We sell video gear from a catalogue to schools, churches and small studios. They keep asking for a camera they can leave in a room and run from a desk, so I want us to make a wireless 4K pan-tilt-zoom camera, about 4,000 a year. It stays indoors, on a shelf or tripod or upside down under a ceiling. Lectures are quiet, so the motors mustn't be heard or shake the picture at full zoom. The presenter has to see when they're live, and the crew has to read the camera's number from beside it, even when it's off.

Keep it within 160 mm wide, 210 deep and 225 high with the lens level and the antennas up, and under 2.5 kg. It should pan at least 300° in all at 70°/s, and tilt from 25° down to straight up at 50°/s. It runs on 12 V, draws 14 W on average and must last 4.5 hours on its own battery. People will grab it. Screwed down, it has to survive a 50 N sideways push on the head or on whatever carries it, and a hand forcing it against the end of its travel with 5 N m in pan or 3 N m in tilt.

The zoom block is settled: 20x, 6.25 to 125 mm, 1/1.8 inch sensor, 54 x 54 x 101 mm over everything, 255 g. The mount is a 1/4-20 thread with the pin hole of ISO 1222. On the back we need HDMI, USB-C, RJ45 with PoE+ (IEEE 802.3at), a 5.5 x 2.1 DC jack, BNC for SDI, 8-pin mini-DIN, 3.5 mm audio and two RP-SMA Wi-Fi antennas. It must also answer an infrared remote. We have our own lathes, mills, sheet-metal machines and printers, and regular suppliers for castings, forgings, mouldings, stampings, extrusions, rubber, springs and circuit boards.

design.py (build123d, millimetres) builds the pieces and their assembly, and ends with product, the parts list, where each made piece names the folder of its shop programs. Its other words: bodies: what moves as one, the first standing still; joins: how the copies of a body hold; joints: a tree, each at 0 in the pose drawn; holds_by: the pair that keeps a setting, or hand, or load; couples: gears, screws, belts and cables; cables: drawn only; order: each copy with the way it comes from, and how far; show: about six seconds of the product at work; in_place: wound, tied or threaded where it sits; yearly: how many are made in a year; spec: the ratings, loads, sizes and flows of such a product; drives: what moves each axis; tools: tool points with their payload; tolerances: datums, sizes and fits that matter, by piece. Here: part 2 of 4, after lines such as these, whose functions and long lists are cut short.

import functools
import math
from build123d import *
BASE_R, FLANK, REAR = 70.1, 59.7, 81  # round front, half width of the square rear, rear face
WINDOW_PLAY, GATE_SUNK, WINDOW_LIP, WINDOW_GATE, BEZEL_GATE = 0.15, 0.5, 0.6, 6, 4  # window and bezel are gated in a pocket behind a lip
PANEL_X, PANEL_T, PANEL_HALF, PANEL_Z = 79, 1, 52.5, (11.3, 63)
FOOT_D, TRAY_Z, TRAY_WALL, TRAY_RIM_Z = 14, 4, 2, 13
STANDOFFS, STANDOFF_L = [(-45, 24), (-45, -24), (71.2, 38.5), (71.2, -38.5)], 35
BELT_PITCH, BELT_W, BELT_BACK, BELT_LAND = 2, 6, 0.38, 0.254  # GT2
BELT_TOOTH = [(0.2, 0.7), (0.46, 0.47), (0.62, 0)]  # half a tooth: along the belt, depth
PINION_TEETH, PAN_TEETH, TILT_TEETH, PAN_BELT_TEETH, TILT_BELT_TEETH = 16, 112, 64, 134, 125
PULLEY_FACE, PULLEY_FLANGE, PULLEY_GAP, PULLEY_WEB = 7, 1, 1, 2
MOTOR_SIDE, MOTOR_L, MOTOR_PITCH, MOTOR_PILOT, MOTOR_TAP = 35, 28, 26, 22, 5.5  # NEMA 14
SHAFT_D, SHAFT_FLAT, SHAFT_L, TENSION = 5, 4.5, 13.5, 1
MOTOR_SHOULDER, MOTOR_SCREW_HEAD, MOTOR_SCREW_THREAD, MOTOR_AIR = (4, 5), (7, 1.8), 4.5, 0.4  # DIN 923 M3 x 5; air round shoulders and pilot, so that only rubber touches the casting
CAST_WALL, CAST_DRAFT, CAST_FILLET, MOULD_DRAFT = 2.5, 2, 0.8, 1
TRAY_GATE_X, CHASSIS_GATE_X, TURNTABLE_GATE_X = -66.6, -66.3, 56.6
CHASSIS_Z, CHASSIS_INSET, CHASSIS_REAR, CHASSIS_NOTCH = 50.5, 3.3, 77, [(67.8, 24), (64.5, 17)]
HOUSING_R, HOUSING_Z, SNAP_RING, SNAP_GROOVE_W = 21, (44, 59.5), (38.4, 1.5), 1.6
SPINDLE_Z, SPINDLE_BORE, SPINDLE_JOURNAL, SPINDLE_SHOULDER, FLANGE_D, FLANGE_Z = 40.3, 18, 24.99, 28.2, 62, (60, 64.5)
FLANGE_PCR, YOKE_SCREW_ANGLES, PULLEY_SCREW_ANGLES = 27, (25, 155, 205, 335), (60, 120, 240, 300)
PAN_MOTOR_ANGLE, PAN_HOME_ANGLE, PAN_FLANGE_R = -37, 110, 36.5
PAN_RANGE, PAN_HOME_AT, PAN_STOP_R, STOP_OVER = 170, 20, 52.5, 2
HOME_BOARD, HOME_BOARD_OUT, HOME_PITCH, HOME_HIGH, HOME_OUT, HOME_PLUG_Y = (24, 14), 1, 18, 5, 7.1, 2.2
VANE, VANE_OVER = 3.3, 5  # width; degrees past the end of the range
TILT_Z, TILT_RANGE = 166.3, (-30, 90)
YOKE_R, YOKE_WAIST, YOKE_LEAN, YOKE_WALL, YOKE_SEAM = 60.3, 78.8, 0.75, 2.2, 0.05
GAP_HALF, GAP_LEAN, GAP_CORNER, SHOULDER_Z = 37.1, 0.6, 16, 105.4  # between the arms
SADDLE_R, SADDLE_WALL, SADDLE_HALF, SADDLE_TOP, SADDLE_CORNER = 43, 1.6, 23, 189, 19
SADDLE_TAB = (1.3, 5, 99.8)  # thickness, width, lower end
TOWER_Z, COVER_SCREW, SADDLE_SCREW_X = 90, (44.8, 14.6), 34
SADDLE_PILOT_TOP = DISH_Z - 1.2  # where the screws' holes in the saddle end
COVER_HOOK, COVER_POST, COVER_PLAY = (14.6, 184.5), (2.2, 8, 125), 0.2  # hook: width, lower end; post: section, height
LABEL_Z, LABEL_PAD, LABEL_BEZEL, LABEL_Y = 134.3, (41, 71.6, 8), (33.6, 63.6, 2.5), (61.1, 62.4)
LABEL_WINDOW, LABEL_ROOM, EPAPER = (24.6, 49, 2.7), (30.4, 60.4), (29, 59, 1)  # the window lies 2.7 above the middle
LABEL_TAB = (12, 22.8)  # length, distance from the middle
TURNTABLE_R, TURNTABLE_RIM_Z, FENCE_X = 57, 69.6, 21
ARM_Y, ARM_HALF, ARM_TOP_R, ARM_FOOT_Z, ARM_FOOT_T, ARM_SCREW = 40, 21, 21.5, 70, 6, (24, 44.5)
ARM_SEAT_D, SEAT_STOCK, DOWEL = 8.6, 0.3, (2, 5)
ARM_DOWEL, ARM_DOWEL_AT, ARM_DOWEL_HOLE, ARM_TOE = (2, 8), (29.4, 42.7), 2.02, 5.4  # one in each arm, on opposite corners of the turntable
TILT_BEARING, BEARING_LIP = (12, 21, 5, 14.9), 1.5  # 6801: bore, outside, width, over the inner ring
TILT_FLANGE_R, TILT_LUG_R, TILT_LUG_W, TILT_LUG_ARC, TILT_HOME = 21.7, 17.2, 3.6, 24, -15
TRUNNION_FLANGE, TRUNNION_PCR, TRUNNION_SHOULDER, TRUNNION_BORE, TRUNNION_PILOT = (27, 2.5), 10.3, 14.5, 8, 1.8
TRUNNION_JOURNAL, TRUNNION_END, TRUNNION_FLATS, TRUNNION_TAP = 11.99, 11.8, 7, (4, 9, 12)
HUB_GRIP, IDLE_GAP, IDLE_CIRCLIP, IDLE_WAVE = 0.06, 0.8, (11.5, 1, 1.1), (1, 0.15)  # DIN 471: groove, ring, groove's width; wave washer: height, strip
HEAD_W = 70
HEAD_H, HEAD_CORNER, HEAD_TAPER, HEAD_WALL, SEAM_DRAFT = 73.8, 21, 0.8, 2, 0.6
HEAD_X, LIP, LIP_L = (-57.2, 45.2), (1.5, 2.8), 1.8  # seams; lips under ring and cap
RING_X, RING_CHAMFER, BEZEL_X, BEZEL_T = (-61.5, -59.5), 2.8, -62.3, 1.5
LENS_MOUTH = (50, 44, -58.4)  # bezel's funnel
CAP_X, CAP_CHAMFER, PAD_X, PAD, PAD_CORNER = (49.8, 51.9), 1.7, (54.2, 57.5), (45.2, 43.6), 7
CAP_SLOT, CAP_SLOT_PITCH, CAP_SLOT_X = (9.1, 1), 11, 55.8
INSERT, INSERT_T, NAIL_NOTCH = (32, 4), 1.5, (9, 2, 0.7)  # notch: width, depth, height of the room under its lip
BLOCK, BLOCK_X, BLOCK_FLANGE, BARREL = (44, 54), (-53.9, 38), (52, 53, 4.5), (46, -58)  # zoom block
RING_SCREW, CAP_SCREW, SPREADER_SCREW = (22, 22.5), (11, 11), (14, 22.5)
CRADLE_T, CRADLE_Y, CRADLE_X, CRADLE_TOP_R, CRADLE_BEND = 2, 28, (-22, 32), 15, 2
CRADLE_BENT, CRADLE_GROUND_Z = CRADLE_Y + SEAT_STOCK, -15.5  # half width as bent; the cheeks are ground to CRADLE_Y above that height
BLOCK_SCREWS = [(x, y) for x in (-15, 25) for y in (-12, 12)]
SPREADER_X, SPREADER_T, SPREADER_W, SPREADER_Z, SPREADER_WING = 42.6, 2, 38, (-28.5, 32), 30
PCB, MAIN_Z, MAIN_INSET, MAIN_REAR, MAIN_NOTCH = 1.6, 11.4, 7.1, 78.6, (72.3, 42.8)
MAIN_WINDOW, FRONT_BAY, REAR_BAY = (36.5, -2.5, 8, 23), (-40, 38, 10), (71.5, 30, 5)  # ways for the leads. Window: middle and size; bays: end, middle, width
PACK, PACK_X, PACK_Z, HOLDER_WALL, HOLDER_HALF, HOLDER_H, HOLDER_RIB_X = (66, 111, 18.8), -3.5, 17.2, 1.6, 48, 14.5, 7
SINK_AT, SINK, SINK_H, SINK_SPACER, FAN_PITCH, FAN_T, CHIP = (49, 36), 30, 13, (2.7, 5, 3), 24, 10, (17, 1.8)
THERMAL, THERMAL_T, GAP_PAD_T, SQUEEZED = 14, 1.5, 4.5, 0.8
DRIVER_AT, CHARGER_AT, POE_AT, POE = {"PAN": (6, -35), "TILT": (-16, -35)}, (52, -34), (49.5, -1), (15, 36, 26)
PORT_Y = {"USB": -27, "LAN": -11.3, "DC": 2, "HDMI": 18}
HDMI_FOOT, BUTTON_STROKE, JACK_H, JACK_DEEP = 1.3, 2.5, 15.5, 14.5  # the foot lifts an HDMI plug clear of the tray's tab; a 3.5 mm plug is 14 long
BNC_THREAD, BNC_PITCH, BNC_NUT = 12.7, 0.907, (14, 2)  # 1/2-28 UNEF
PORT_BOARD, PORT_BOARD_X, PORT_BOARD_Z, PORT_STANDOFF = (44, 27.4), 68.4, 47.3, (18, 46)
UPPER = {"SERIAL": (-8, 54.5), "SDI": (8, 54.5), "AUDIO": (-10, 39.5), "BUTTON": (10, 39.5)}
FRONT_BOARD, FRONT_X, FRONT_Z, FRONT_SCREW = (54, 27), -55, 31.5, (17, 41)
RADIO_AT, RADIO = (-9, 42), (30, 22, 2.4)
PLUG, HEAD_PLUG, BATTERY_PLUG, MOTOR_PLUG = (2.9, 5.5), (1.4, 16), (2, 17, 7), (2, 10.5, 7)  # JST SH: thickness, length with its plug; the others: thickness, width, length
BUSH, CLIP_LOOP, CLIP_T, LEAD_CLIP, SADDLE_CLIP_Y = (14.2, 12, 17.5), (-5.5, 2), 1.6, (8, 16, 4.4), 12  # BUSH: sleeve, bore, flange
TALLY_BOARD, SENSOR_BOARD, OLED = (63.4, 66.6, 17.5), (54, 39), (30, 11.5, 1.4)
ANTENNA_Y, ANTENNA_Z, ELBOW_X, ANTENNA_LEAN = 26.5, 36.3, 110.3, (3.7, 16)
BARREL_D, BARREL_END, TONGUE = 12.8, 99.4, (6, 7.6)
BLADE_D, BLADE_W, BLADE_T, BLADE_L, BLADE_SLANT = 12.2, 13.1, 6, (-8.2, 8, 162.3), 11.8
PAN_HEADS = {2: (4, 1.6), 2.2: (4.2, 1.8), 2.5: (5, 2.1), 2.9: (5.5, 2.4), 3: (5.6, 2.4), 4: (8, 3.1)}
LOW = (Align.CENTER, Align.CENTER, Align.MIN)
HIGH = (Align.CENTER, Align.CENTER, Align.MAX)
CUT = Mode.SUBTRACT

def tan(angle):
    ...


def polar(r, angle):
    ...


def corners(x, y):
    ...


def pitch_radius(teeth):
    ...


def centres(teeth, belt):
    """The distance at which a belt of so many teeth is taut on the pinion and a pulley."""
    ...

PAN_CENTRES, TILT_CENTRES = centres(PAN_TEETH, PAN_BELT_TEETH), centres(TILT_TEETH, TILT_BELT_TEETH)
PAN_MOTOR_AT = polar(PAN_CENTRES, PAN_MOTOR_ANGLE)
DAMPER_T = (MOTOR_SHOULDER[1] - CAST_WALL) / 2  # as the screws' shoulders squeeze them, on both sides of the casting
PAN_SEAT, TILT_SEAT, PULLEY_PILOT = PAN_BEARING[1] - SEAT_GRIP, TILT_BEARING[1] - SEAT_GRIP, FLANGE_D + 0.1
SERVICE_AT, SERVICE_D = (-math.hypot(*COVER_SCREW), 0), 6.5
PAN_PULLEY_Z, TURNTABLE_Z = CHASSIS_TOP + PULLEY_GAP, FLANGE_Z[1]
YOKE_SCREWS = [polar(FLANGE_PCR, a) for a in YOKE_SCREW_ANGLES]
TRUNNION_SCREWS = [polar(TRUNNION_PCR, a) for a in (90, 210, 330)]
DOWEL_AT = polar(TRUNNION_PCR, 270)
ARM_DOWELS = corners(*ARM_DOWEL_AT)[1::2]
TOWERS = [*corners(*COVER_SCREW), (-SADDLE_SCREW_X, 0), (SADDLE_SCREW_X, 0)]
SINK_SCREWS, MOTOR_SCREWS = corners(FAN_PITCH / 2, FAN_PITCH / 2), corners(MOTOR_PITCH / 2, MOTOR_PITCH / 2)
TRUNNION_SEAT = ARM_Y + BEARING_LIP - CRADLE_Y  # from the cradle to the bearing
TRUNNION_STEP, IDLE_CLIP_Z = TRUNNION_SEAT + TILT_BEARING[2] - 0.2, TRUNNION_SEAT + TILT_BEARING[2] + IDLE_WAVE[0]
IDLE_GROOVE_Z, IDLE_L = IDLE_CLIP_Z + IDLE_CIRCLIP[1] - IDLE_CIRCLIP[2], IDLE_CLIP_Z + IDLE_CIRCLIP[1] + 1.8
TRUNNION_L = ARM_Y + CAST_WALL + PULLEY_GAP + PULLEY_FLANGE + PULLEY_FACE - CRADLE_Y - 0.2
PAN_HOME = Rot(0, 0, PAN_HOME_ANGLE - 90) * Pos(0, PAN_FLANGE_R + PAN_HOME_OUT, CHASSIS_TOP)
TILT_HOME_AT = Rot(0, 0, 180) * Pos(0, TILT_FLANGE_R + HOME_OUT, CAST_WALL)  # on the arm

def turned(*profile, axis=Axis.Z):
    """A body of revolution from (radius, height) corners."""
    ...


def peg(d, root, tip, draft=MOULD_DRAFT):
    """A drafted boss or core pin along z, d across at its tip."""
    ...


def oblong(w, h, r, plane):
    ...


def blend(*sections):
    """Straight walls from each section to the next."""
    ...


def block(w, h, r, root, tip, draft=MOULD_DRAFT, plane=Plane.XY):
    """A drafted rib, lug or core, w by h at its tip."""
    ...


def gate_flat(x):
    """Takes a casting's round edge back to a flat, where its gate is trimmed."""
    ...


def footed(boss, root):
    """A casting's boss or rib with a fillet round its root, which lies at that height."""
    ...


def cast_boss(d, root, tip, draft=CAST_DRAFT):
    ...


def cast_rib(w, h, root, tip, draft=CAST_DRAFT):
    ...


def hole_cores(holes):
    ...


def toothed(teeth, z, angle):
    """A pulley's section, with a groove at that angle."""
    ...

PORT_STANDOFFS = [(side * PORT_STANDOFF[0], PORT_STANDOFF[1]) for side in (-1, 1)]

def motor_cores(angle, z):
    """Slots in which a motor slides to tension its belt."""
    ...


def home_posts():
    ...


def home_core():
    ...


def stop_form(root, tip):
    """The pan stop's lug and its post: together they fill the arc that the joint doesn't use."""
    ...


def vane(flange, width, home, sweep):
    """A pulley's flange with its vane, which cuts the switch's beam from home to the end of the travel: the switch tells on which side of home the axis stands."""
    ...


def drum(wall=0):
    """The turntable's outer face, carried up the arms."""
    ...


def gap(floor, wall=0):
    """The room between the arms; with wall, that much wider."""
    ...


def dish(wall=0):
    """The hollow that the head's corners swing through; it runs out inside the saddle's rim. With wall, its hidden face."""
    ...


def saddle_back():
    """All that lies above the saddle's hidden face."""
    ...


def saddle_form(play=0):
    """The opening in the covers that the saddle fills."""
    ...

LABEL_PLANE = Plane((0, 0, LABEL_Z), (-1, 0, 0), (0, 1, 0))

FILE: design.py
def make_display_frame():
    (w, h, r), (face, top) = LABEL_PAD, LABEL_Y
    with BuildPart() as frame:
        add(blend(oblong(w, h, r, LABEL_PLANE.offset(face - 6)), oblong(w - 0.3, h - 0.3, r - 0.15, LABEL_PLANE.offset(face - 0.6)), oblong(w - 2.2, h - 1.6, r - 0.9, LABEL_PLANE.offset(face))))
        add(block(*LABEL_BEZEL, face, top, 12, LABEL_PLANE))
        add(drum(), mode=CUT)
        with Locations(*[(x, 0, z) for x, z in corners(LABEL_ROOM[0] / 2 + 0.45, LABEL_TAB[1])]):  # tabs that locate it in the cover
            add(block(1.1, LABEL_TAB[0], 0, face - 1, face - 5, plane=LABEL_PLANE))
        with Locations(*[(side * (LABEL_ROOM[0] / 2 + 2.7), 0, 0) for side in (-1, 1)]):  # cored from behind
            add(block(2.1, LABEL_ROOM[1] - 3, 1, face - 6, face - 1.4, plane=LABEL_PLANE), mode=CUT)
        add(block(*LABEL_ROOM, 0.6, face - 6, face, plane=LABEL_PLANE), mode=CUT)
        with Locations((0, 0, LABEL_WINDOW[2])):
            add(block(*LABEL_WINDOW[:2], 0.5, top, face, 15, LABEL_PLANE), mode=CUT)
    return frame.part


def saddle_tab(start=0):
    """It reaches down from the rim, so that the gate lies below the covers' wall."""
    thick, wide, low = SADDLE_TAB
    return Pos(SADDLE_R - thick + start + BASE_R / 2, 0) * block(BASE_R, wide, 0, SHOULDER_Z - SADDLE_WALL + 0.1, low, 4)


def make_saddle():
    """It lies flush with the shoulders and the arms' inner faces all along its seam."""
    notch = TRUNNION_SHOULDER / 2 + 1
    with BuildPart() as saddle:
        add([saddle_back(), saddle_tab()])
        add(saddle_form(0.2), mode=Mode.INTERSECT)
        with Locations(*TOWERS[4:]):  # bosses
            add(peg(5.9, SHOULDER_Z, TOWER_Z, 0.6))
            add(peg(2.3, TOWER_Z, SADDLE_PILOT_TOP, 0.5), mode=CUT)
        add(gap(SHOULDER_Z), mode=CUT)
        add(dish(), mode=CUT)
        with BuildSketch(Plane.XZ) as notches:  # for the trunnions
            Polygon((-notch, TILT_Z - notch), (notch, TILT_Z - notch), (notch + 0.5, SADDLE_TOP + 1), (-notch - 0.5, SADDLE_TOP + 1), align=None)
            fillet(notches.vertices().group_by(Axis.Y)[0], notch - 0.5)
        extrude(amount=ARM_Y + 5, both=True, mode=CUT)
    return saddle.part


# Tilt joint


def turntable_holes():
    return [((x, y, TURNTABLE_Z + 7), (0, 0, -1), 3, 7) for x, y in YOKE_SCREWS]


@functools.cache
def turntable_casting():
    """The seats of the arms stand SEAT_STOCK proud."""
    low, floor, pilot = TURNTABLE_Z, TURNTABLE_Z + CAST_WALL, SPINDLE_BORE / 2 - 0.06
    with BuildPart() as table:
        add(turned((0, low - 2.5), (pilot - 0.4, low - 2.5), (pilot - 0.08, low - 2), (pilot, low), (TURNTABLE_R, low), (TURNTABLE_R - 0.25, TURNTABLE_RIM_Z),
                   (TURNTABLE_R - 2.2, TURNTABLE_RIM_Z), (TURNTABLE_R - 2.5, floor), (0, floor)))
        fillet(table.edges().filter_by(GeomType.CIRCLE).filter_by_position(Axis.Z, floor, floor), CAST_FILLET)
        with GridLocations(2 * FENCE_X, 0, 2, 1):  # ribs
            add(cast_rib(2, 2 * ARM_Y - 10, floor, floor + 2))
        with Locations(*corners(FENCE_X, ARM_Y - 7.25)):  # fences, whose ends locate the arms
            add(cast_rib(2.2, 14, floor, ARM_FOOT_Z + 4))
        with Locations(*YOKE_SCREWS):
            add(cast_boss(6.4, floor, low + 7))
        with Locations(*ARM_DOWELS):
            add(cast_boss(ARM_TOE - 0.8, floor, ARM_FOOT_Z, 3))
        with Locations(*corners(*ARM_SCREW)):
            add(cast_boss(10, floor, ARM_FOOT_Z, 3))
            add(peg(ARM_SEAT_D, ARM_FOOT_Z, ARM_FOOT_Z + SEAT_STOCK, 3))
            add(peg(6.2, low, ARM_FOOT_Z - CAST_WALL, 3), mode=CUT)
            add(peg(3.4, ARM_FOOT_Z - CAST_WALL, ARM_FOOT_Z + SEAT_STOCK, 3), mode=CUT)
        with Locations(*TOWERS):  # hollow towers for the screws of covers and saddle
            add(cast_boss(9.6, floor, TOWER_Z, 1.5))
            add(peg(6.2, low, TOWER_Z - CAST_WALL, 1.5), mode=CUT)
            add(peg(3.2, TOWER_Z - CAST_WALL, TOWER_Z, 3), mode=CUT)
        with Locations((0, -ARM_Y + 11.7)):  # the tilt motor and the left arm hang in this window
            add(block(MOTOR_SIDE + 2, MOTOR_SIDE + 1, 1.5, floor + 0.1, low, 3), mode=CUT)
        with Locations((0, ARM_Y + 1.5)):
            add(block(MOTOR_SIDE + 2, 7, 1.5, floor + 0.1, low, 3), mode=CUT)
        add(turned((0, low - 2.5), (pilot - 1.6, low - 2.5), (pilot - 1.8, low), (pilot - 1.6, floor - 0.6), (pilot - 1, floor), (0, floor)), mode=CUT)  # cable way
        with Locations((0, FLANGE_PCR)):
            add(peg(2.7, low, low - 2, 3))
        with Locations((-PAN_STOP_R, 0)):
            add(stop_form(low, low - 2.3))
        add(gate_flat(TURNTABLE_GATE_X), mode=CUT)
    return table.part


def make_turntable():
    with BuildPart() as table:
        add(turntable_casting())
        with Locations(*[(x, y, ARM_FOOT_Z) for x, y in corners(*ARM_SCREW)]):  # all four seats are milled to one plane
            Cylinder(ARM_SEAT_D / 2 + 0.5, 2 * SEAT_STOCK, align=LOW, mode=CUT)
        with Locations(*[(x, y, ARM_FOOT_Z) for x, y in ARM_DOWELS]):  # two dowels set the arms' bearings in line
            Hole(ARM_DOWEL[0] / 2)
        add(hole_cores(turntable_holes()), mode=CUT)
    return table.part


def arm_holes():
    return [
        *[((side * HOME_PITCH / 2, -TILT_FLANGE_R - HOME_OUT, CAST_WALL + HOME_HIGH), (0, 0, -1), 2, CAST_WALL + HOME_HIGH) for side in (-1, 1)],
        *[((side * ARM_SCREW[0], ARM_FOOT_Z - TILT_Z, ARM_SCREW[1] - ARM_Y), (0, 1, 0), 3, ARM_FOOT_T + 0.4) for side in (-1, 1)],
    ]


ARM_TONGUE, ARM_FOOT_W, ARM_FOOT_H = MOTOR_SIDE / 2, 8.6, 8.6
ARM_DOWEL_MOUTH = ARM_DOWEL_AT[0], ARM_FOOT_Z - TILT_Z, ARM_DOWEL_AT[1] - ARM_Y


def stop_arc(middle, sweep, w, z=0):
    with BuildSketch(Plane.XY.offset(z)) as outline:
        with BuildLine(mode=Mode.PRIVATE) as path:
            CenterArc((0, 0), TILT_LUG_R, middle - sweep / 2, sweep)
        SlotArc(path.edge(), w)
    return outline.sketch


@functools.cache
def arm_casting():
    """About the tilt axis, on the inner face: y is up and z points outward."""
    foot, end, boss = ARM_FOOT_Z - TILT_Z, TURNTABLE_Z + 0.3 - TILT_Z, BEARING_LIP + TILT_BEARING[2]
    sweep = TILT_RANGE[1] - TILT_RANGE[0] + TILT_LUG_ARC + 2 * (STOP_OVER - 1)  # the lug's side play gives the last degree
    with BuildPart() as arm:
        with BuildSketch():
            Circle(ARM_TOP_R)
            Polygon((-ARM_HALF, 0), (-ARM_HALF, foot + 1), (-ARM_TONGUE, foot + 1), (-ARM_TONGUE, end), (ARM_TONGUE, end), (ARM_TONGUE, foot + 1), (ARM_HALF, foot + 1), (ARM_HALF, 0), align=None)
        extrude(amount=CAST_WALL, taper=CAST_DRAFT)
        for side in (-1, 1):
            x = side * (ARM_HALF - 2.2)
            add(footed(blend(oblong(2.4, -foot - 27, 0, Plane((x, foot / 2 - 11, CAST_WALL))), oblong(2, 24, 0, Plane((x, foot + 14.9, ARM_FOOT_H - 0.6)))), CAST_WALL))  # rib
            with Locations((side * ARM_SCREW[0], foot + ARM_FOOT_T / 2 - 0.3)):  # foot, with stock on its sole
                add(block(ARM_FOOT_W, ARM_FOOT_T, 0, 0, ARM_FOOT_H, CAST_DRAFT))
            with Locations((side * (ARM_HALF - 1.4), foot + 4.7)):  # knee between foot and rib
                add(block(3.6, 6.6, 0, 0, ARM_FOOT_H - 0.3, CAST_DRAFT))
            post = Pos(side * (ARM_HALF - 2.6), COVER_POST[2] - TILT_Z) * cast_rib(*COVER_POST[:2], CAST_WALL, YOKE_R - ARM_Y)  # backs the cover
            add(post & Plane((0, -TILT_Z, -ARM_Y), z_dir=(0, 1, 0)) * drum(YOKE_WALL + COVER_PLAY))
        with Locations((ARM_DOWEL_AT[0], foot + ARM_FOOT_T / 2 - 0.3)):  # toe for the dowel
            add(block(ARM_TOE, ARM_FOOT_T + 2 * (ARM_FOOT_H - ARM_TOE) * tan(CAST_DRAFT), 0, 0, ARM_TOE, CAST_DRAFT))
        add(cast_boss(TILT_BEARING[1] + 5, CAST_WALL, boss))
        add(turned((0, 0), (TILT_BEARING[1] / 2 - 1.3, 0), (TILT_BEARING[1] / 2 - 1.2, BEARING_LIP + 0.4), (TILT_BEARING[1] / 2 - 0.7, BEARING_LIP + 0.4), (TILT_BEARING[1] / 2 - 0.4, boss), (0, boss)), mode=CUT)
        extrude(stop_arc(90, sweep, TILT_LUG_W + 0.5), amount=CAST_WALL, dir=(0, 0, 1), taper=-CAST_DRAFT, mode=CUT)  # the stop lug's slot
        with Locations(TILT_HOME_AT):
            add(home_posts())
            add(home_core(), mode=CUT)
        with Locations((0, -TILT_CENTRES)):
            add(motor_cores(90, 0), mode=CUT)
    return arm.part


def make_arm():
    seat, boss = TILT_SEAT / 2, BEARING_LIP + TILT_BEARING[2]
    with BuildPart() as arm:
        add(arm_casting())
        add(turned((0, BEARING_LIP), (seat, BEARING_LIP), (seat, boss - 0.4), (seat + 0.4, boss), (0, boss)), mode=CUT)
        with Locations(*[(side * ARM_SCREW[0], ARM_FOOT_Z - TILT_Z - 1, 0) for side in (-1, 1)]):  # milled soles
            Box(ARM_FOOT_W + 2, 2, ARM_FOOT_H, align=LOW, mode=CUT)
        with Locations((ARM_DOWEL_AT[0], ARM_FOOT_Z - TILT_Z - 1, 0)):
            Box(ARM_TOE + 2, 2, ARM_TOE, align=LOW, mode=CUT)
        add(hole_cores([*arm_holes(), (ARM_DOWEL_MOUTH, (0, 1, 0), ARM_DOWEL_HOLE, ARM_FOOT_T + 0.4)]), mode=CUT)
    return arm.part


def make_tilt_pulley():
    top, hub = PULLEY_FLANGE + PULLEY_FACE, BEARING_LIP + TILT_BEARING[2] - CAST_WALL - PULLEY_GAP
    web, rim = top - PULLEY_WEB, pitch_radius(TILT_TEETH) - 3.2
    with BuildPart() as pulley:
        extrude(vane(TILT_FLANGE_R, VANE, 270 + TILT_HOME, TILT_HOME - TILT_RANGE[0]), amount=PULLEY_FLANGE)
        extrude(toothed(TILT_TEETH, PULLEY_FLANGE, 90), amount=PULLEY_FACE)
        add(peg(2 * rim, 0, web), mode=CUT)
        add(peg(TRUNNION_SHOULDER, web, hub))
        lug = stop_arc(90 + sum(TILT_RANGE) / 2, TILT_LUG_ARC, TILT_LUG_W - 0.1, 0.5 - CAST_WALL - PULLEY_GAP)
        extrude(lug, amount=web + CAST_WALL + PULLEY_GAP - 0.5, dir=(0, 0, 1), taper=-0.6)
        with BuildSketch():  # tight on the flats, so the head has no backlash
            Circle((TRUNNION_END - HUB_GRIP) / 2)
            Rectangle(TRUNNION_END, TRUNNION_FLATS - HUB_GRIP, mode=Mode.INTERSECT)
        extrude(amount=top, mode=CUT)
    return pulley.part


def trunnion_profile(seat=TRUNNION_SEAT):
    """Pilot, flange, shoulder and journal, from the cradle outward."""
    (flange, thick), journal = TRUNNION_FLANGE, TRUNNION_JOURNAL / 2
    return [(journal - 0.32, -TRUNNION_PILOT), (journal - 0.02, 0.3 - TRUNNION_PILOT), (journal - 0.02, 0), (flange / 2, 0), (flange / 2, thick),
            (TRUNNION_SHOULDER / 2, thick), (TRUNNION_SHOULDER / 2, seat), (journal, seat)]


def make_drive_trunnion():
    journal, end, step = TRUNNION_JOURNAL / 2, TRUNNION_END / 2, TRUNNION_STEP
    thread, tapped, drilled = TRUNNION_TAP
    with BuildPart() as trunnion:
        add(turned((0, -TRUNNION_PILOT), *trunnion_profile(), (journal, step - 0.3), (end, step), (end, TRUNNION_L - 0.3), (end - 0.3, TRUNNION_L), (0, TRUNNION_L)))
        with Locations(*[(0, side * (TRUNNION_FLATS / 2 + 2), step) for side in (-1, 1)]):
            Box(TRUNNION_SHOULDER, 4, TRUNNION_L, align=LOW, mode=CUT)
        with Locations((0, 0, TRUNNION_L)):
            Hole(thread / 2, tapped)
            Hole(3.3 / 2, drilled)
        with Locations(*[(x, y, TRUNNION_FLANGE[1]) for x, y in TRUNNION_SCREWS]):
            Hole(2.4 / 2, TRUNNION_FLANGE[1])
        with Locations((*DOWEL_AT, TRUNNION_FLANGE[1])):  # a dowel carries the torque into the cradle
            Hole(DOWEL[0] / 2, TRUNNION_FLANGE[1])
    return trunnion.part


def make_idle_trunnion():
    """Its shoulder stands clear; a wave washer under its circlip draws both tilt bearings against the lips of their seats."""
    journal, bore = TRUNNION_JOURNAL / 2, TRUNNION_BORE / 2
    with BuildPart() as trunnion:
        add(turned((bore, 0.5 - TRUNNION_PILOT), (bore + 0.5, -TRUNNION_PILOT), *trunnion_profile(TRUNNION_SEAT - IDLE_GAP),
                   (journal, IDLE_L - 0.4), (journal - 0.4, IDLE_L), (bore + 0.5, IDLE_L), (bore, IDLE_L - 0.5)))
        with Locations((0, 0, IDLE_GROOVE_Z)):
            add(make_ring(IDLE_CIRCLIP[0], TRUNNION_SHOULDER, IDLE_CIRCLIP[2]), mode=CUT)
        with Locations(*[(x, y, TRUNNION_FLANGE[1]) for x, y in TRUNNION_SCREWS]):
            Hole(2.4 / 2, TRUNNION_FLANGE[1])
    return trunnion.part


# Head, about the tilt axis


def squircle(x, w, h, r):
    """A section across the head; its sides lean in from the seam, for draft."""
    lean = h / 2 * tan(0.7)
    with BuildSketch(Plane.YZ.offset(x)) as section:
        Polygon((w / 2, 0), (w / 2 - lean, h / 2), (lean - w / 2, h / 2), (-w / 2, 0), (lean - w / 2, -h / 2), (w / 2 - lean, -h / 2), align=None)
        fillet([v for v in section.vertices() if abs(v.Y) > 1], r)
    return section.sketch


def head_section(x, inset=0):
    inset += HEAD_TAPER * min(max((x - HEAD_X[0]) / (HEAD_X[1] - HEAD_X[0]), 0), 1)
    return squircle(x, HEAD_W - 2 * inset, HEAD_H - 2 * inset, HEAD_CORNER - inset)


def head_form(*levels):
    return blend(*[head_section(*level) for level in levels])


def between_seams(more=0):
    """The head's length from ring to cap; the seams lean in above and below the middle, for draft."""
    front, rear, lean = HEAD_X[0] - more, HEAD_X[1] + more, HEAD_H * tan(SEAM_DRAFT)
    with BuildPart() as length:
        with BuildSketch(Plane.XZ):
            Polygon((front, 0), (front + lean, -HEAD_H), (rear - lean, -HEAD_H), (rear, 0), (rear - lean, HEAD_H), (front + lean, HEAD_H), align=None)
        extrude(amount=HEAD_W, both=True)
    return length.part


def make_head_shell():
    (front, rear), (outer, inner) = HEAD_X, LIP
    with BuildPart() as shell:
        add(head_form((front, 0), (rear, 0)) & between_seams())
        add(head_form((front - LIP_L, outer), (rear + LIP_L, outer)) & between_seams(LIP_L))
        add(head_form((front - LIP_L, inner), (front + 1.5, inner), (front + 4, HEAD_WALL), (rear - 4, HEAD_WALL), (rear - 1.5, inner), (rear + LIP_L, inner)), mode=CUT)
        Box(200, 100, 50, align=HIGH, mode=CUT)
        Cylinder(TRUNNION_SHOULDER / 2 + 0.4, HEAD_W + 2, rotation=(90, 0, 0), mode=CUT)
    return shell.part


def along_x(shape, y=0, z=0):
    """A shape that was drawn along z, laid along x."""
    return Plane((0, y, z), (0, 1, 0), (1, 0, 0)) * shape


TALLY_X, RING_SEAT_X, CAP_SEAT_X = BLOCK_X[0] - PCB, -57.9, SPREADER_X + SPREADER_T + 2.6


def make_tally_ring():
    (face, edge), seam, floor = RING_X, HEAD_X[0], HEAD_X[0] - LIP_L - 0.1
    with BuildPart() as ring:
        add(head_form((face, RING_CHAMFER - 0.4), (edge, 0.04), (seam + 0.6, 0)))
        add([between_seams(), head_form((floor, LIP[0] - 0.05), (seam + 0.6, LIP[0] - 0.15))], mode=CUT)
        add(head_form((face, RING_CHAMFER + 0.2), (BEZEL_X + BEZEL_T, RING_CHAMFER + 0.25)), mode=CUT)  # the bezel's seat
        add(along_x(peg(LENS_MOUTH[0] + 2, face, floor)), mode=CUT)
        for y, z in corners(*RING_SCREW):
            add(along_x(peg(7, floor, TALLY_X), y, z))
            add([along_x(peg(4.4, face, RING_SEAT_X), y, z), along_x(peg(2.3, RING_SEAT_X, TALLY_X), y, z)], mode=CUT)
    return ring.part


BEZEL_EDGE = RING_CHAMFER + 0.3 - HEAD_H / 2


def make_bezel():
    (mouth, throat, end), back = LENS_MOUTH, BEZEL_X + BEZEL_T
    with BuildPart() as bezel:
        add(head_form((BEZEL_X, RING_CHAMFER + 0.7), (BEZEL_X + 0.4, RING_CHAMFER + 0.35), (RING_X[0], RING_CHAMFER + 0.3), (back, RING_CHAMFER + 0.32)))
        add(turned((0, back), (mouth / 2 + 0.8, back), (throat / 2 + 1.4, end), (0, end), axis=Axis.X))
        add(turned((0, BEZEL_X), (mouth / 2, BEZEL_X), (throat / 2, end), (0, end), axis=Axis.X), mode=CUT)
        with Locations((RING_X[0], 0, BEZEL_EDGE)):  # the gate's pocket
            Box(BEZEL_T, BEZEL_GATE + 2, 2 * GATE_SUNK, align=(Align.MIN, Align.CENTER, Align.CENTER), mode=CUT)
    return bezel.part


def cap_slots(inner, outer):
    """Cores for the three vents on one side of the pad."""
    with BuildPart() as cores:
        for k in (-1, 0, 1):
            add(block(CAP_SLOT[1], CAP_SLOT[0], 0.45, outer, inner, 0.5, Plane((CAP_SLOT_X, 0, k * CAP_SLOT_PITCH), (1, 0, 0), (0, 1, 0))))
    return cores.part

def make_rear_cap():
    seam, (edge, shoulder), (foot, face), (size, corner) = HEAD_X[1], CAP_X, PAD_X, INSERT
    pad = lambda x, size, r: squircle(x, size, size, r)
    floor = face - INSERT_T
    with BuildPart() as cap:
        add(blend(head_section(seam - 0.6), head_section(edge, 0.1), head_section(shoulder, CAP_CHAMFER), pad(foot, PAD[0], PAD_CORNER), pad(face - 0.5, PAD[1], PAD_CORNER - 0.8), pad(face, PAD[1] - 1.2, PAD_CORNER - 1.4)))
        add(between_seams(), mode=CUT)
        add(blend(head_section(seam - 0.6, LIP[0] - 0.15), head_section(edge - 0.7, LIP[0] - 0.03), head_section(shoulder - 1.6, CAP_CHAMFER + 0.9),
                  pad(foot - 1.7, PAD[0] - 3, PAD_CORNER - 1.5), pad(face - 1.1, PAD[1] - 2.8, PAD_CORNER - 2.2)), mode=CUT)
        add(block(size + 3.2, size + 3.2, corner + 1.6, face - 1.1, floor - 1.5, plane=Plane.YZ))  # seat of the number insert
        add(block(size, size, corner, face, floor, plane=Plane.YZ), mode=CUT)
        for y, z in corners(*CAP_SCREW):
            add(along_x(peg(7.2, floor - 1, SPREADER_X + SPREADER_T), y, z))
            add([along_x(peg(4.4, floor, CAP_SEAT_X), y, z), along_x(peg(2.3, CAP_SEAT_X, SPREADER_X + SPREADER_T), y, z)], mode=CUT)
        vents = cap_slots(PAD[1] / 2 - 2.4, PAD[0] / 2 + 1)
        add([vents, vents.mirror(Plane.XZ)], mode=CUT)
    return cap.part


def nail_room():
    """The room under the lip of the insert's notch."""
    wide, deep, high = NAIL_NOTCH
    return Pos(0, -INSERT[0] / 2) * block(wide + 1, 4 * deep, 1.5, 0, high)


def make_number_insert():
    with BuildPart() as insert:
        add(block(INSERT[0] - 0.3, INSERT[0] - 0.3, INSERT[1], 0, INSERT_T))
        with Locations((0, -INSERT[0] / 2)):  # a fingernail enters this notch and hooks under the lip
            add(block(NAIL_NOTCH[0], 2 * NAIL_NOTCH[1], 1, INSERT_T, 0), mode=CUT)
        add(nail_room(), mode=CUT)
        with Locations(*corners(*CAP_SCREW)):  # pegs that plug the screw wells
            add(peg(5, 0, -3))
    return insert.part


def cradle_side():
    """One cheek of the lens cradle, from the end of its bend upward."""
    root = -BLOCK[1] / 2 + CRADLE_BEND
    with BuildSketch() as side:
        with Locations((sum(CRADLE_X) / 2, root + 2.5)):
            Rectangle(CRADLE_X[1] - CRADLE_X[0], 5)
        Polygon((CRADLE_X[0], root + 5), (CRADLE_X[1], root + 5), (CRADLE_TOP_R, 0), (CRADLE_TOP_R, CRADLE_TOP_R), (-CRADLE_TOP_R, CRADLE_TOP_R), (-CRADLE_TOP_R, 0), align=None)
        fillet(side.vertices().group_by(Axis.Y)[-1], 10)
    return side.sketch


def make_lens_cradle():
    under, outer = -BLOCK[1] / 2 - CRADLE_T, CRADLE_BEND + CRADLE_T
    with BuildPart() as cradle:
        with BuildSketch(Plane.YZ.offset(CRADLE_X[0])):
            with Locations((0, under + 10)):
                RectangleRounded(2 * CRADLE_BENT, 20, outer)
                RectangleRounded(2 * (CRADLE_BENT - CRADLE_T), 20 - 2 * CRADLE_T, CRADLE_BEND, mode=CUT)
            split(bisect_by=Plane.XZ.offset(-under - outer))
        extrude(amount=CRADLE_X[1] - CRADLE_X[0])
        for y in (CRADLE_BENT, CRADLE_T - CRADLE_BENT):
            extrude(Plane.XZ.offset(-y) * cradle_side(), amount=CRADLE_T, dir=(0, -1, 0))
        with Locations(*[(0, side * (CRADLE_Y + 1), CRADLE_GROUND_Z) for side in (-1, 1)]):  # ground parallel, so the two journals lie in line
            Box(4 * CRADLE_X[1], 2, BLOCK[1], align=LOW, mode=CUT)
        with BuildSketch(Plane.XZ):
            Circle(TILT_BEARING[0] / 2)
            with Locations(*TRUNNION_SCREWS):
                Circle(2 / 2)
        extrude(amount=CRADLE_Y, both=True, mode=CUT)
        with BuildSketch(Plane.XZ):
            with Locations(DOWEL_AT):
                Circle(DOWEL[0] / 2)
        extrude(amount=CRADLE_Y, mode=CUT)
        with Locations(*[(x, y, under + CRADLE_T) for x, y in BLOCK_SCREWS]):
            Hole(3.4 / 2, CRADLE_T)
    return cradle.part


def make_heat_spreader():
    (low, high), back = SPREADER_Z, SPREADER_X + SPREADER_T
    with BuildPart() as spreader:
        with BuildSketch(Plane.XZ) as section:
            Polygon((SPREADER_X, low), (back, low), (back, high), (back - SPREADER_WING, high), (back - SPREADER_WING, high - SPREADER_T), (SPREADER_X, high - SPREADER_T), align=None)
            fillet(section.vertices().sort_by_distance((back, high, 0))[0], 2 * SPREADER_T)
            fillet(section.vertices().sort_by_distance((SPREADER_X, high - SPREADER_T, 0))[0], SPREADER_T)
        extrude(amount=SPREADER_W / 2, both=True)
        with BuildSketch(Plane.YZ.offset(SPREADER_X)):
            with Locations(*corners(*SPREADER_SCREW)):
                Circle(2.4 / 2)
            with Locations(*corners(*CAP_SCREW)):
                Circle(2 / 2)
        extrude(amount=SPREADER_T, mode=CUT)
    return spreader.part


# Circuit boards, bare


def board(outline, holes, d):
    with BuildPart() as bare:
        extrude(outline, amount=PCB)
        with Locations(*[(x, y, PCB) for x, y in holes]):
            Hole(d / 2)
    return bare.part


SINK_HOLES = [(SINK_AT[0] + x, SINK_AT[1] + y) for x, y in SINK_SCREWS]
PORT_HOLES = [(y, z - PORT_BOARD_Z) for y, z in PORT_STANDOFFS]
FRONT_HOLES = [(side * FRONT_SCREW[0], FRONT_SCREW[1] - FRONT_Z) for side in (-1, 1)]
HOME_HOLES = [(side * HOME_PITCH / 2, 0) for side in (-1, 1)]
DC_PIN_X, LAN_AT, LAN_LEGS, BNC_LEG = PANEL_X - 13.8, (PANEL_X - 9.6, PORT_Y["LAN"]), (2, 7.5), 3.175
MAIN_LEGS = [(DC_PIN_X + x, PORT_Y["DC"] + y) for x, y in ((0, 0), (6, 0), (3, 4.7))] + [(LAN_AT[0] + LAN_LEGS[0], LAN_AT[1] + side * LAN_LEGS[1]) for side in (-1, 1)]


def make_main_board():
    with BuildSketch() as outline:
        Circle(BASE_R - MAIN_INSET)
        Rectangle(MAIN_NOTCH[0], 2 * (FLANK - MAIN_INSET), align=(Align.MIN, Align.CENTER))
        Rectangle(MAIN_REAR, 2 * MAIN_NOTCH[1], align=(Align.MIN, Align.CENTER))
        fillet(outline.vertices(), 1.5)
        with Locations(MAIN_WINDOW[:2]):  # the leads come down through a window and three bays, and are plugged in from below
            RectangleRounded(*MAIN_WINDOW[2:], 2, mode=CUT)
        with Locations(*[(FRONT_BAY[0], side * FRONT_BAY[1]) for side in (-1, 1)]):
            RectangleRounded(30, FRONT_BAY[2], 2, align=(Align.MAX, Align.CENTER), mode=CUT)
        with Locations(REAR_BAY[:2]):
            RectangleRounded(30, REAR_BAY[2], 2, align=(Align.MIN, Align.CENTER), mode=CUT)
    with BuildPart() as main:
        add(board(outline.sketch, STANDOFFS, 3.2))
        for d, holes in {2.7: SINK_HOLES, SERVICE_D: [SERVICE_AT], 1.6: MAIN_LEGS}.items():
            with Locations(*[(x, y, PCB) for x, y in holes]):
                Hole(d / 2)
    return main.part


def make_port_board():
    with BuildPart() as ports:
        add(board(oblong(*PORT_BOARD, 1.5, Plane.XY), PORT_HOLES, 3.2))
        with Locations((UPPER["SDI"][0], UPPER["SDI"][1] - PORT_BOARD_Z, PCB)):
            with GridLocations(2 * BNC_LEG, 2 * BNC_LEG, 2, 2):
                Hole(1.5 / 2)
    return ports.part


def make_front_board():
    return board(oblong(*FRONT_BOARD, 1.5, Plane.XY), FRONT_HOLES, 3.2)


def make_home_board():
    return board(oblong(*HOME_BOARD, 1, Plane((0, HOME_BOARD_OUT, 0))), HOME_HOLES, 2.2)


def make_tally_board():
    with BuildSketch() as outline:
        RectangleRounded(*TALLY_BOARD)
        Circle(BARREL[0] / 2 + 0.3, mode=CUT)
    return board(outline.sketch, corners(*RING_SCREW), 2.2)


# Bought pieces


def make_screw(d, length, pointed=False):
    """A pan head screw with a cross recess."""
    head, high = PAN_HEADS[d]
    tip = (0.1 * d, 0.8 * d) if pointed else (0.38 * d, 0.12 * d)
    with BuildPart() as screw:
        add(turned((0, -length), (tip[0], -length), (d / 2, tip[1] - length), (d / 2, 0), (head / 2, 0), (head / 2, 0.45 * high), (0.42 * head, 0.8 * high), (0.29 * head, high), (0, high)))
        with Locations((0, 0, high)):
            Box(0.5 * head, 0.12 * head, 0.55 * high, align=HIGH, mode=CUT)
            Box(0.12 * head, 0.5 * head, 0.55 * high, align=HIGH, mode=CUT)
    return screw.part


def make_motor_screw():
    """From the face of its shoulder, which tightens on the motor."""
    (d, long), (head, high), tip = MOTOR_SHOULDER, MOTOR_SCREW_HEAD, -MOTOR_SCREW_THREAD
    with BuildPart() as screw:
        add(turned((0, tip), (1.2, tip), (3 / 2, tip + 0.3), (3 / 2, 0), (d / 2, 0), (d / 2, long), (head / 2, long), (head / 2, long + high - 0.3), (head / 2 - 0.3, long + high), (0, long + high)))
        with Locations((0, 0, long + high)):
            Box(head, 0.8, high / 2, align=HIGH, mode=CUT)
    return screw.part


def make_ring(bore, outside, width):
    with BuildPart() as ring:
        Cylinder(outside / 2, width, align=LOW)
        Cylinder(bore / 2, width, align=LOW, mode=CUT)
    return ring.part


def make_inner_ring(bearing):
    return make_ring(bearing[0], bearing[3], bearing[2])


def make_outer_ring(bearing):
    _, outside, width, inner = bearing
    r, shield = outside / 2, inner / 2 + 0.1
    return turned((shield, 0.3), (r - 1.2, 0.3), (r - 1.2, 0), (r, 0), (r, width), (r - 1.2, width), (r - 1.2, width - 0.3), (shield, width - 0.3))


def make_snap_ring():
    with BuildPart() as ring:
        add(make_ring(SNAP_RING[0] - 4.6, *SNAP_RING))
        Box(SNAP_RING[0], 8, 2 * SNAP_RING[1], align=(Align.MIN, Align.CENTER, Align.CENTER), mode=CUT)
    return ring.part


def make_circlip(sizes, band, lug):
    inner, opening = sizes[0] / 2, sizes[0] / 6
    with BuildPart() as clip:
        with BuildSketch():
            with Locations((0, band / 4)):
                Circle(inner + band)
            with Locations(*[(side * (opening + lug - 0.2) / 2, -inner - 0.3 * lug) for side in (-1, 1)]):
                RectangleRounded(lug, 1.25 * lug, 1)
                Circle(lug / 4, mode=CUT)
            Circle(inner, mode=CUT)
            Rectangle(opening, 2 * inner, align=(Align.CENTER, Align.MAX), mode=CUT)
        extrude(amount=sizes[1])
    return clip.part


def make_wave_washer(bearing, high, thick):
    wave = (high - thick) / 2
    rim = lambda r: Edge.make_spline([(*polar(r, a), wave + wave * math.cos(math.radians(3 * a))) for a in range(0, 360, 10)], periodic=True)
    with BuildPart() as washer:
        extrude(Face.make_surface_from_curves(rim(bearing[0] / 2 + 0.15), rim(bearing[3] / 2 + 0.4)), amount=thick, dir=(0, 0, 1))
    return washer.part


MOTOR_GROMMET = (11, -MOTOR_SIDE / 2 - 2, 5.5 - MOTOR_L)


def make_motor_case():
    with BuildPart() as case:
        Box(MOTOR_SIDE, MOTOR_SIDE, MOTOR_L, align=HIGH)
        chamfer(case.edges().filter_by(Axis.Z), 3)
        with BuildSketch(Plane.XY.offset(8 - MOTOR_L)):  # the laminations lie a little inside the caps
            Rectangle(MOTOR_SIDE + 1, MOTOR_SIDE + 1)
            RectangleRounded(MOTOR_SIDE - 0.4, MOTOR_SIDE - 0.4, 7, mode=CUT)
        extrude(amount=MOTOR_L - 15, mode=CUT)
        Cylinder(MOTOR_PILOT / 2, 2, align=LOW)
        with Locations((0, 0, 2)):  # through the rear cap, where an anvil backs the shaft while the pinion is pressed on
            Hole(SHAFT_D / 2 + 0.05, MOTOR_L + 2)
        with GridLocations(MOTOR_PITCH, MOTOR_PITCH, 2, 2):
            Hole(3 / 2, MOTOR_TAP)
        with Locations(MOTOR_GROMMET):
            Box(4, 3, 4, align=(Align.CENTER, Align.MIN, Align.CENTER))
    return case.part


PINION_Z = DAMPER_T + CAST_WALL + PULLEY_GAP


def make_motor_shaft():
    with BuildPart() as shaft:
        add(turned((0, -MOTOR_L), (SHAFT_D / 2, -MOTOR_L), (SHAFT_D / 2, SHAFT_L - 0.3), (SHAFT_D / 2 - 0.3, SHAFT_L), (0, SHAFT_L)))
        with Locations((0, SHAFT_FLAT - SHAFT_D / 2, PINION_Z)):
            Box(SHAFT_D, SHAFT_D, SHAFT_L, align=(Align.CENTER, Align.MIN, Align.MIN), mode=CUT)
    return shaft.part


def make_pinion():
    with BuildPart() as pinion:
        extrude(toothed(PINION_TEETH, PULLEY_FLANGE, 0), amount=PULLEY_FACE)
        with Locations((0, 0, 0), (0, 0, PULLEY_FLANGE + PULLEY_FACE)):
            Cylinder(6.5, PULLEY_FLANGE, align=LOW)
        with BuildSketch():
            Circle(SHAFT_D / 2 - 0.01)
            split(bisect_by=Plane.XZ.offset(SHAFT_D / 2 - SHAFT_FLAT))
        extrude(amount=2 * PULLEY_FLANGE + PULLEY_FACE, mode=CUT)
    return pinion.part


def make_belt(teeth, belt):
    """Round a pulley at the origin and the pinion on +x, with a tooth at the pulley's far side."""
    r1, r2, c = pitch_radius(teeth), pitch_radius(PINION_TEETH), centres(teeth, belt)
    a = math.asin((r1 - r2) / c)
    wrap, run = r1 * (math.pi / 2 + a), c * math.cos(a)

    def point(s, h):
        s, side = (s, 1) if 0 <= s <= belt * BELT_PITCH / 2 else (-s if s < 0 else belt * BELT_PITCH - s, -1)
        if s < wrap:
            return -(r1 + h) * math.cos(s / r1), side * (r1 + h) * math.sin(s / r1)
        if s < wrap + run:
            return (r1 + h) * math.sin(a) + (s - wrap) * math.cos(a), side * ((r1 + h) * math.cos(a) - (s - wrap) * math.sin(a))
        t = math.pi / 2 - a - (s - wrap - run) / r2
        return c + (r2 + h) * math.cos(t), side * (r2 + h) * math.sin(t)

    half = [(u, -BELT_LAND - depth) for u, depth in BELT_TOOTH]
    inside = [point(k * BELT_PITCH + u, h) for k in range(belt) for u, h in [(-u, h) for u, h in half[::-1]] + half]
    (x1, y1), (x2, y2) = point(wrap, BELT_BACK), point(wrap + run, BELT_BACK)
    with BuildPart() as loop:
        with BuildLine() as back:
            Line((x1, y1), (x2, y2))
            ThreePointArc((x2, y2), (c + r2 + BELT_BACK, 0), (x2, -y2))
            Line((x2, -y2), (x1, -y1))
            ThreePointArc((x1, -y1), (-r1 - BELT_BACK, 0), (x1, y1))
        extrude(Face(back.wire(), [Wire.make_polygon(inside)]), amount=BELT_W, dir=(0, 0, 1))
    return loop.part


def make_standoff():
    with BuildPart() as standoff:
        with BuildSketch():
            RegularPolygon(5.5 / 2, 6, major_radius=False, rotation=30)
        extrude(amount=STANDOFF_L)
        Cylinder(3 / 2, STANDOFF_L + 6, align=LOW)
        Cylinder(3 / 2, 8, align=LOW, mode=CUT)
    return standoff.part


def make_dowel(d, length):
    with BuildPart() as dowel:
        Cylinder(d / 2, length, align=LOW)
        chamfer(dowel.edges().filter_by(GeomType.CIRCLE), 0.2)
    return dowel.part


def make_foot():
    return turned((0, 0), (FOOT_D / 2, 0), (FOOT_D / 2 - 0.5, 0.6 - TRAY_Z), (FOOT_D / 2 - 1.1, -TRAY_Z), (0, -TRAY_Z))


def make_battery():
    with BuildPart() as pack:  # six 18650 cells side by side, in shrink sleeve
        with BuildSketch(Plane.YZ):
            with Locations((0, PACK[2] / 2)):
                SlotOverall(PACK[1], PACK[2])
        extrude(amount=PACK[0] / 2, both=True)
    return pack.part


def make_fan_frame():
    with BuildPart() as frame:
        extrude(oblong(SINK, SINK, 2.5, Plane.XY), amount=FAN_T)
        Cylinder(SINK / 2 - 1.2, FAN_T, align=LOW, mode=CUT)
        Cylinder(8, 1.8, align=LOW)
        with PolarLocations(11, 3, 270):
            Box(7, 3, 1.8, align=LOW)
        with Locations(*[(x, y, FAN_T) for x, y in SINK_SCREWS]):
            Hole(3 / 2)
        Cylinder(1.5, FAN_T - 2, align=LOW)
    return frame.part


def make_fan_rotor():
    with BuildPart() as rotor:
        with Locations((0, 0, 2.1)):
            Cylinder(8, FAN_T - 2.6, align=LOW)
            Cylinder(1.55, FAN_T - 4, align=LOW, mode=CUT)
        with Locations((0, 0, 5.8)):
            with PolarLocations(10.1, 7):
                Box(5.4, 7.4, 0.7, rotation=(48, 0, 0))
    return rotor.part


def make_slab(w, h, t):
    with BuildPart() as slab:
        Box(w, h, t, align=LOW)
    return slab.part


def make_radio():
    with BuildPart() as radio:
        Box(*RADIO[:2], 0.8, align=LOW)
        Box(RADIO[0] - 3, RADIO[1] - 3, RADIO[2], align=LOW)
    return radio.part


def make_poe_converter():
    """It stands on its edge, on a pin header at each end: a board with the transformer and two capacitors."""
    thick, long, high = POE
    with BuildPart() as converter:
        Box(thick, long, 2.5, align=LOW)
        with Locations((PCB / 2 + 1 - thick / 2, 0)):
            Box(PCB, long, high, align=LOW)
        with Locations((1, -long / 8, high / 2 + 1)):
            Box(thick - 2, long / 2, high - 8)
        with Locations(*[Pos(PCB + 1 - thick / 2, long / 2 - 5, z) * Rot(0, 90, 0) for z in (8, high - 6)]):
            Cylinder(4, 10.5, align=LOW)
        with Locations((0, -1.5)):  # the main board's chip capacitors lie between the headers
            Box(thick, long - 10, 1.5, align=LOW, mode=CUT)
    return converter.part


def make_plug(width, thick=PLUG[0], long=PLUG[1]):
    """A board socket with its keyed plug in it; the leads leave along z."""
    with BuildPart() as plug:
        Box(thick, width, long - 1.3, align=LOW)
        Box(0.8 * thick, width - 0.8, long, align=LOW)
    return plug.part


def make_cable_bush():
    """From under its flange; its barbs catch under the turntable's pilot."""
    (sleeve, bore, flange), grip = (d / 2 for d in BUSH), CAST_WALL + 2.55
    with BuildPart() as bush:
        add(turned((bore, -grip - 1.6), (sleeve - 0.3, -grip - 1.6), (sleeve + 0.6, -grip), (sleeve, -grip), (sleeve, 0), (flange, 0), (flange, 1.2), (bore + 0.7, 1.2), (bore, 0.5)))
        with Locations((0, 0, -0.8)):
            with PolarLocations(sleeve, 6):
                Box(4, 1.2, 2 * grip, align=HIGH, mode=CUT)
    return bush.part


def make_cable_clip():
    """A P-clip, about its screw hole."""
    x, r = CLIP_LOOP
    with BuildPart() as clip:
        with BuildSketch(Plane.XZ):
            with Locations((x, 0)):
                Rectangle(2.6 - x, CLIP_T, align=Align.MIN)
            with Locations(CLIP_LOOP):
                Circle(r)
                Circle(r - 0.8, mode=CUT)
        extrude(amount=2.5, both=True)
        with Locations((0, 0, CLIP_T)):
            Hole(2.2 / 2)
    return clip.part


def make_lead_clip():
    long, wide, high = LEAD_CLIP
    with BuildPart() as clip:
        Box(*LEAD_CLIP, align=LOW)
        with Locations((0, 1.2, high / 2 - 0.1)):
            Box(long, wide, high - 1.9, mode=CUT)
    return clip.part


def make_coax_plug():
    with BuildPart() as plug:
        Box(2.6, 2.6, 0.4, align=LOW)
        Cylinder(1, 2.4, align=LOW)
    return plug.part


def make_port(w, h, deep, r, mouth, tongue=None):
    """A socket at the main board's rear edge: its mouth is at x = 0."""
    with BuildPart() as port:
        extrude(oblong(w, h, r, Plane.YZ.shift_origin((0, 0, h / 2))), amount=-deep)
        extrude(oblong(*mouth, Plane.YZ.shift_origin((0, 0, h / 2))), amount=-0.75 * deep, mode=CUT)
        if tongue:
            extrude(oblong(*tongue, 0, Plane.YZ.shift_origin((0, 0, h / 2)).offset(-1)), amount=1 - deep)
    return port.part


def make_hdmi_port():
    with BuildPart() as port:
        with Locations((0, 0, HDMI_FOOT)):
            add(make_port(15, 5.8, 11, 1, (14, 4.6, 0.6), (11.5, 1.3)))
        with Locations((-6.5, 0)):
            Box(9, 13, HDMI_FOOT, align=LOW)
    return port.part


def make_lan_port():
    with BuildPart() as port:
        add(make_port(16, 13.4, 21, 0, (11.8, 7, 0)))
        with Locations((0, 0, 10)):  # the latch's way
            Box(24, 6.2, 2.4, align=LOW, mode=CUT)
    return port.part


def make_dc_port():
    with BuildPart() as port:
        Box(14, 9, 11, align=(Align.MAX, Align.CENTER, Align.MIN))
        with BuildSketch(Plane.YZ.shift_origin((0, 0, 6.5))):
            Circle(6.3 / 2)
            Circle(1, mode=CUT)
        extrude(amount=-9.5, mode=CUT)
    return port.part


PORT_GAP = PANEL_X - PORT_BOARD_X - PCB
BNC_END = PORT_GAP + PANEL_T + BNC_NUT[1] + 0.5


def make_sdi_socket():
    with BuildPart() as socket:  # 75 ohm BNC; its body bears on the panel
        Box(14, 13, PORT_GAP, align=LOW)
        add(turned((0.6, 15), (0.6, 19.2), (2.3, 19.2), (2.3, 14), (4.1, 14), (4.1, 21.5), (4.5, 21.5), (4.8, 21.2), (4.8, BNC_END), (BNC_THREAD / 2, BNC_END), (BNC_THREAD / 2, 1), (0, 1), (0, 15)))
        with Locations(*[Pos(0, side * 5, 17.5) * Rot(90, 0, 0) for side in (-1, 1)]):  # bayonet lugs
            Cylinder(0.95, 1)
    return socket.part


def make_serial_socket():
    with BuildPart() as socket:  # eight-pin mini-DIN
        Box(13, 12.4, PORT_GAP - 0.2, align=LOW)
        with BuildSketch(Plane.XY.offset(3)):
            Circle(4.9)
            Circle(4.1, mode=CUT)
            with PolarLocations(2.6, 8):
                Circle(0.5)
        extrude(amount=PORT_GAP, mode=CUT)
    return socket.part


def make_audio_socket():
    with BuildPart() as socket:
        Box(8, 8, PORT_GAP - 0.2, align=LOW)
        Cylinder(3, JACK_H, align=LOW)
        with Locations((0, 0, JACK_H)):
            Hole(3.6 / 2, JACK_DEEP)
    return socket.part


def make_power_button():
    body, top = 7, PORT_GAP + PANEL_T + BUTTON_STROKE + 1
    with BuildPart() as button:
        Box(body, body, body, align=LOW)
        add(turned((0, body), (1.5, body), (1.5, body + BUTTON_STROKE), (2.8, body + BUTTON_STROKE), (2.8, top - 0.4), (2.3, top), (0, top)))
    return button.part


def make_home_switch():
    """Under its board, with the slot toward the pulley."""
    with BuildPart() as switch:
        with Locations((0, -2.5)):
            Box(4.4, 7, 7, align=HIGH)
        with Locations((0, -4.3, PULLEY_GAP + PULLEY_FLANGE / 2 - HOME_HIGH)):
            Box(5, 4.2, 2.2, mode=CUT)
    return switch.part


def make_epaper():
    with BuildPart() as display:
        Box(*EPAPER, align=HIGH)
        Box(EPAPER[0] - 2, EPAPER[1] - 6, 2 * EPAPER[2], align=HIGH)
    return display.part


def make_zoom_block():
    (front, rear), (barrel, nose), (w, h, thick) = BLOCK_X, BARREL, BLOCK_FLANGE
    with BuildPart() as lens:
        extrude(oblong(*BLOCK, 5, Plane.YZ.offset(front + 26)), amount=rear - front - 26)
        extrude(oblong(w, h, 3, Plane.YZ.offset(front)), amount=thick)
        add(turned((0, nose + 3), (barrel / 2 - 2.5, nose + 3), (barrel / 2 - 2.5, nose + 2), (barrel / 2 - 3.5, nose + 1.6),
                   (barrel / 2 - 3, nose), (barrel / 2, nose), (barrel / 2, front + 18), (BLOCK[0] / 2 - 1, front + 27), (0, front + 27), axis=Axis.X))
        with BuildSketch(Plane.YZ.offset(rear)):  # posts for the heat spreader
            with Locations(*corners(*SPREADER_SCREW)):
                Circle(2.5)
        extrude(amount=SPREADER_X - rear)
        add(hole_cores(zoom_block_holes()), mode=CUT)
    return lens.part


def zoom_block_holes():
    return [
        *[((x, y, -BLOCK[1] / 2), (0, 0, 1), 3, 7.5) for x, y in BLOCK_SCREWS],
        *[((BLOCK_X[0], y, z), (1, 0, 0), 2, BLOCK_FLANGE[2]) for y, z in corners(*RING_SCREW)],
        *[((SPREADER_X, y, z), (-1, 0, 0), 2, 5) for y, z in corners(*SPREADER_SCREW)],
    ]


def make_front_lens():
    r, nose = BARREL[0] / 2 - 2.5, BARREL[1]
    with BuildPart() as glass:
        with BuildSketch(Plane.XZ):
            with BuildLine():
                Polyline((nose - 0.8, 0), (nose + 3, 0), (nose + 3, r), (nose + 2, r))
                TangentArc((nose - 0.8, 0), (nose + 2, r), tangent=(0, 1))
            make_face()
        revolve(axis=Axis.X)
    return glass.part


def make_sensor_board():
    with BuildPart() as sensor:
        Box(*SENSOR_BOARD, PCB, align=LOW)
        Box(THERMAL, THERMAL, SPREADER_X - BLOCK_X[1] - SQUEEZED * THERMAL_T, align=LOW)
    return sensor.part


def make_antenna_socket():
    """RP-SMA, from the panel's inner face outward."""
    with BuildPart() as socket:
        Cylinder(6.35 / 2, 9, align=LOW)
        with BuildSketch():
            RegularPolygon(4, 6, major_radius=False)
        extrude(amount=-2)
        Cylinder(1.4, 5, align=HIGH)
        with Locations((0, 2.7 + 1, 0)):
            Box(7, 2, 9, align=LOW, mode=CUT)
    return socket.part


def make_nut(d, across_flats, thick):
    with BuildPart() as nut:
        with BuildSketch():
            RegularPolygon(across_flats / 2, 6, major_radius=False)
        extrude(amount=thick)
        Cylinder(d / 2, thick, align=LOW, mode=CUT)
    return nut.part


BARREL_X = PANEL_X + PANEL_T + 2


def make_antenna_barrel():
    """About the elbow."""
    start, end, r = BARREL_X - ELBOW_X, BARREL_END - ELBOW_X, BARREL_D / 2
    with BuildPart() as barrel:
        add(turned((6.35 / 2, start), (r, start), (r, end - 0.7), (r - 0.7, end), (0, end), (0, start + 7), (6.35 / 2, start + 7), axis=Axis.X))
        with BuildSketch(Plane.XZ):
            Rectangle(-end, TONGUE[1], align=(Align.MAX, Align.CENTER))
            Circle(TONGUE[1] / 2)
            Circle(1.25, mode=CUT)
        extrude(amount=TONGUE[0] / 2, both=True)
    return barrel.part


def make_antenna_blade():
    (low, seam, top), r, slot = BLADE_L, BLADE_D / 2, TONGUE[1] / 2 + 0.2
    with BuildPart() as blade:
        for z, w, t in ((seam, BLADE_D, BLADE_D - 0.1), (30, BLADE_D + 0.6, BLADE_D - 1.4), (60, BLADE_W, BLADE_T + 2.6), (110, BLADE_W, BLADE_T + 0.8), (top, BLADE_W, BLADE_T)):
            with BuildSketch(Plane.XY.offset(z)):
                Ellipse(w / 2, t / 2)
        loft()
        add(turned((0, low), (r - 0.4, low), (r, low + 0.4), (r, seam - 0.1), (r - 0.1, seam), (0, seam)))
        with BuildSketch(Plane.XZ):
            Polygon((BLADE_W / 2 - 1.5, top + 0.1), (-BLADE_W, top + 0.1), (-BLADE_W, top - 1.5 * BLADE_SLANT), align=None)
            Polygon((-r - 1, low - 1), (-r - 1, low + 5), (-r + 4, low - 1), align=None)
        extrude(amount=BLADE_D, both=True, mode=CUT)
        with BuildSketch(Plane.XZ):  # the fork, round its pin
            with Locations((slot, slot + 0.6)):
                Rectangle(2 * BLADE_D, 2 * BLADE_D, align=(Align.MAX, Align.MAX))
            Circle(1.22, mode=CUT)
        extrude(amount=TONGUE[0] / 2 + 0.05, both=True, mode=CUT)
    return blade.part


# Where things stand

UNDER, HALF_TURN = Rot(180, 0, 0), Rot(0, 0, 180)
REARWARD, FORWARD = Location(Plane.YZ), Location(Plane((0, 0, 0), (0, -1, 0), (-1, 0, 0)))  # z along +x and -x, y up
LEFTWARD = Location(Plane.XZ)
RIGHTWARD = HALF_TURN * LEFTWARD
HEAD = Pos(0, 0, TILT_Z)
LEFT_ARM, RIGHT_ARM = HEAD * LEFTWARD * Pos(0, 0, ARM_Y), HEAD * RIGHTWARD * Pos(0, 0, ARM_Y)
TRUNNIONS = [HEAD * way * Pos(0, 0, CRADLE_Y) for way in (LEFTWARD, RIGHTWARD)]
MOTORS = [Pos(*PAN_MOTOR_AT, CHASSIS_Z - DAMPER_T) * HALF_TURN, LEFT_ARM * Pos(0, -TILT_CENTRES, -DAMPER_T) * Rot(0, 0, 90)]
MOTOR_SEATS = [motor * Pos(x, y) for motor in MOTORS for x, y in MOTOR_SCREWS]
ROTORS = [MOTORS[0] * Rot(0, 0, PAN_MOTOR_ANGLE), MOTORS[1] * Rot(0, 0, 180 / PINION_TEETH)]
HOMES = [place * Pos(0, 0, HOME_HIGH) for place in (PAN_HOME, LEFT_ARM * TILT_HOME_AT)]
BELT_Z = PULLEY_GAP + PULLEY_FLANGE + (PULLEY_FACE - BELT_W) / 2
PORTS, FRONT = Pos(PORT_BOARD_X, 0, PORT_BOARD_Z) * REARWARD, Pos(FRONT_X, 0, FRONT_Z) * FORWARD
TALLY, SENSOR = HEAD * Pos(BLOCK_X[0], 0, 0) * FORWARD, HEAD * Pos(BLOCK_X[1], 0, 0) * REARWARD
LABEL = Pos(0, LABEL_Y[0], LABEL_Z) * RIGHTWARD
ELBOWS = [Pos(ELBOW_X, side * ANTENNA_Y, ANTENNA_Z) for side in (-1, 1)]
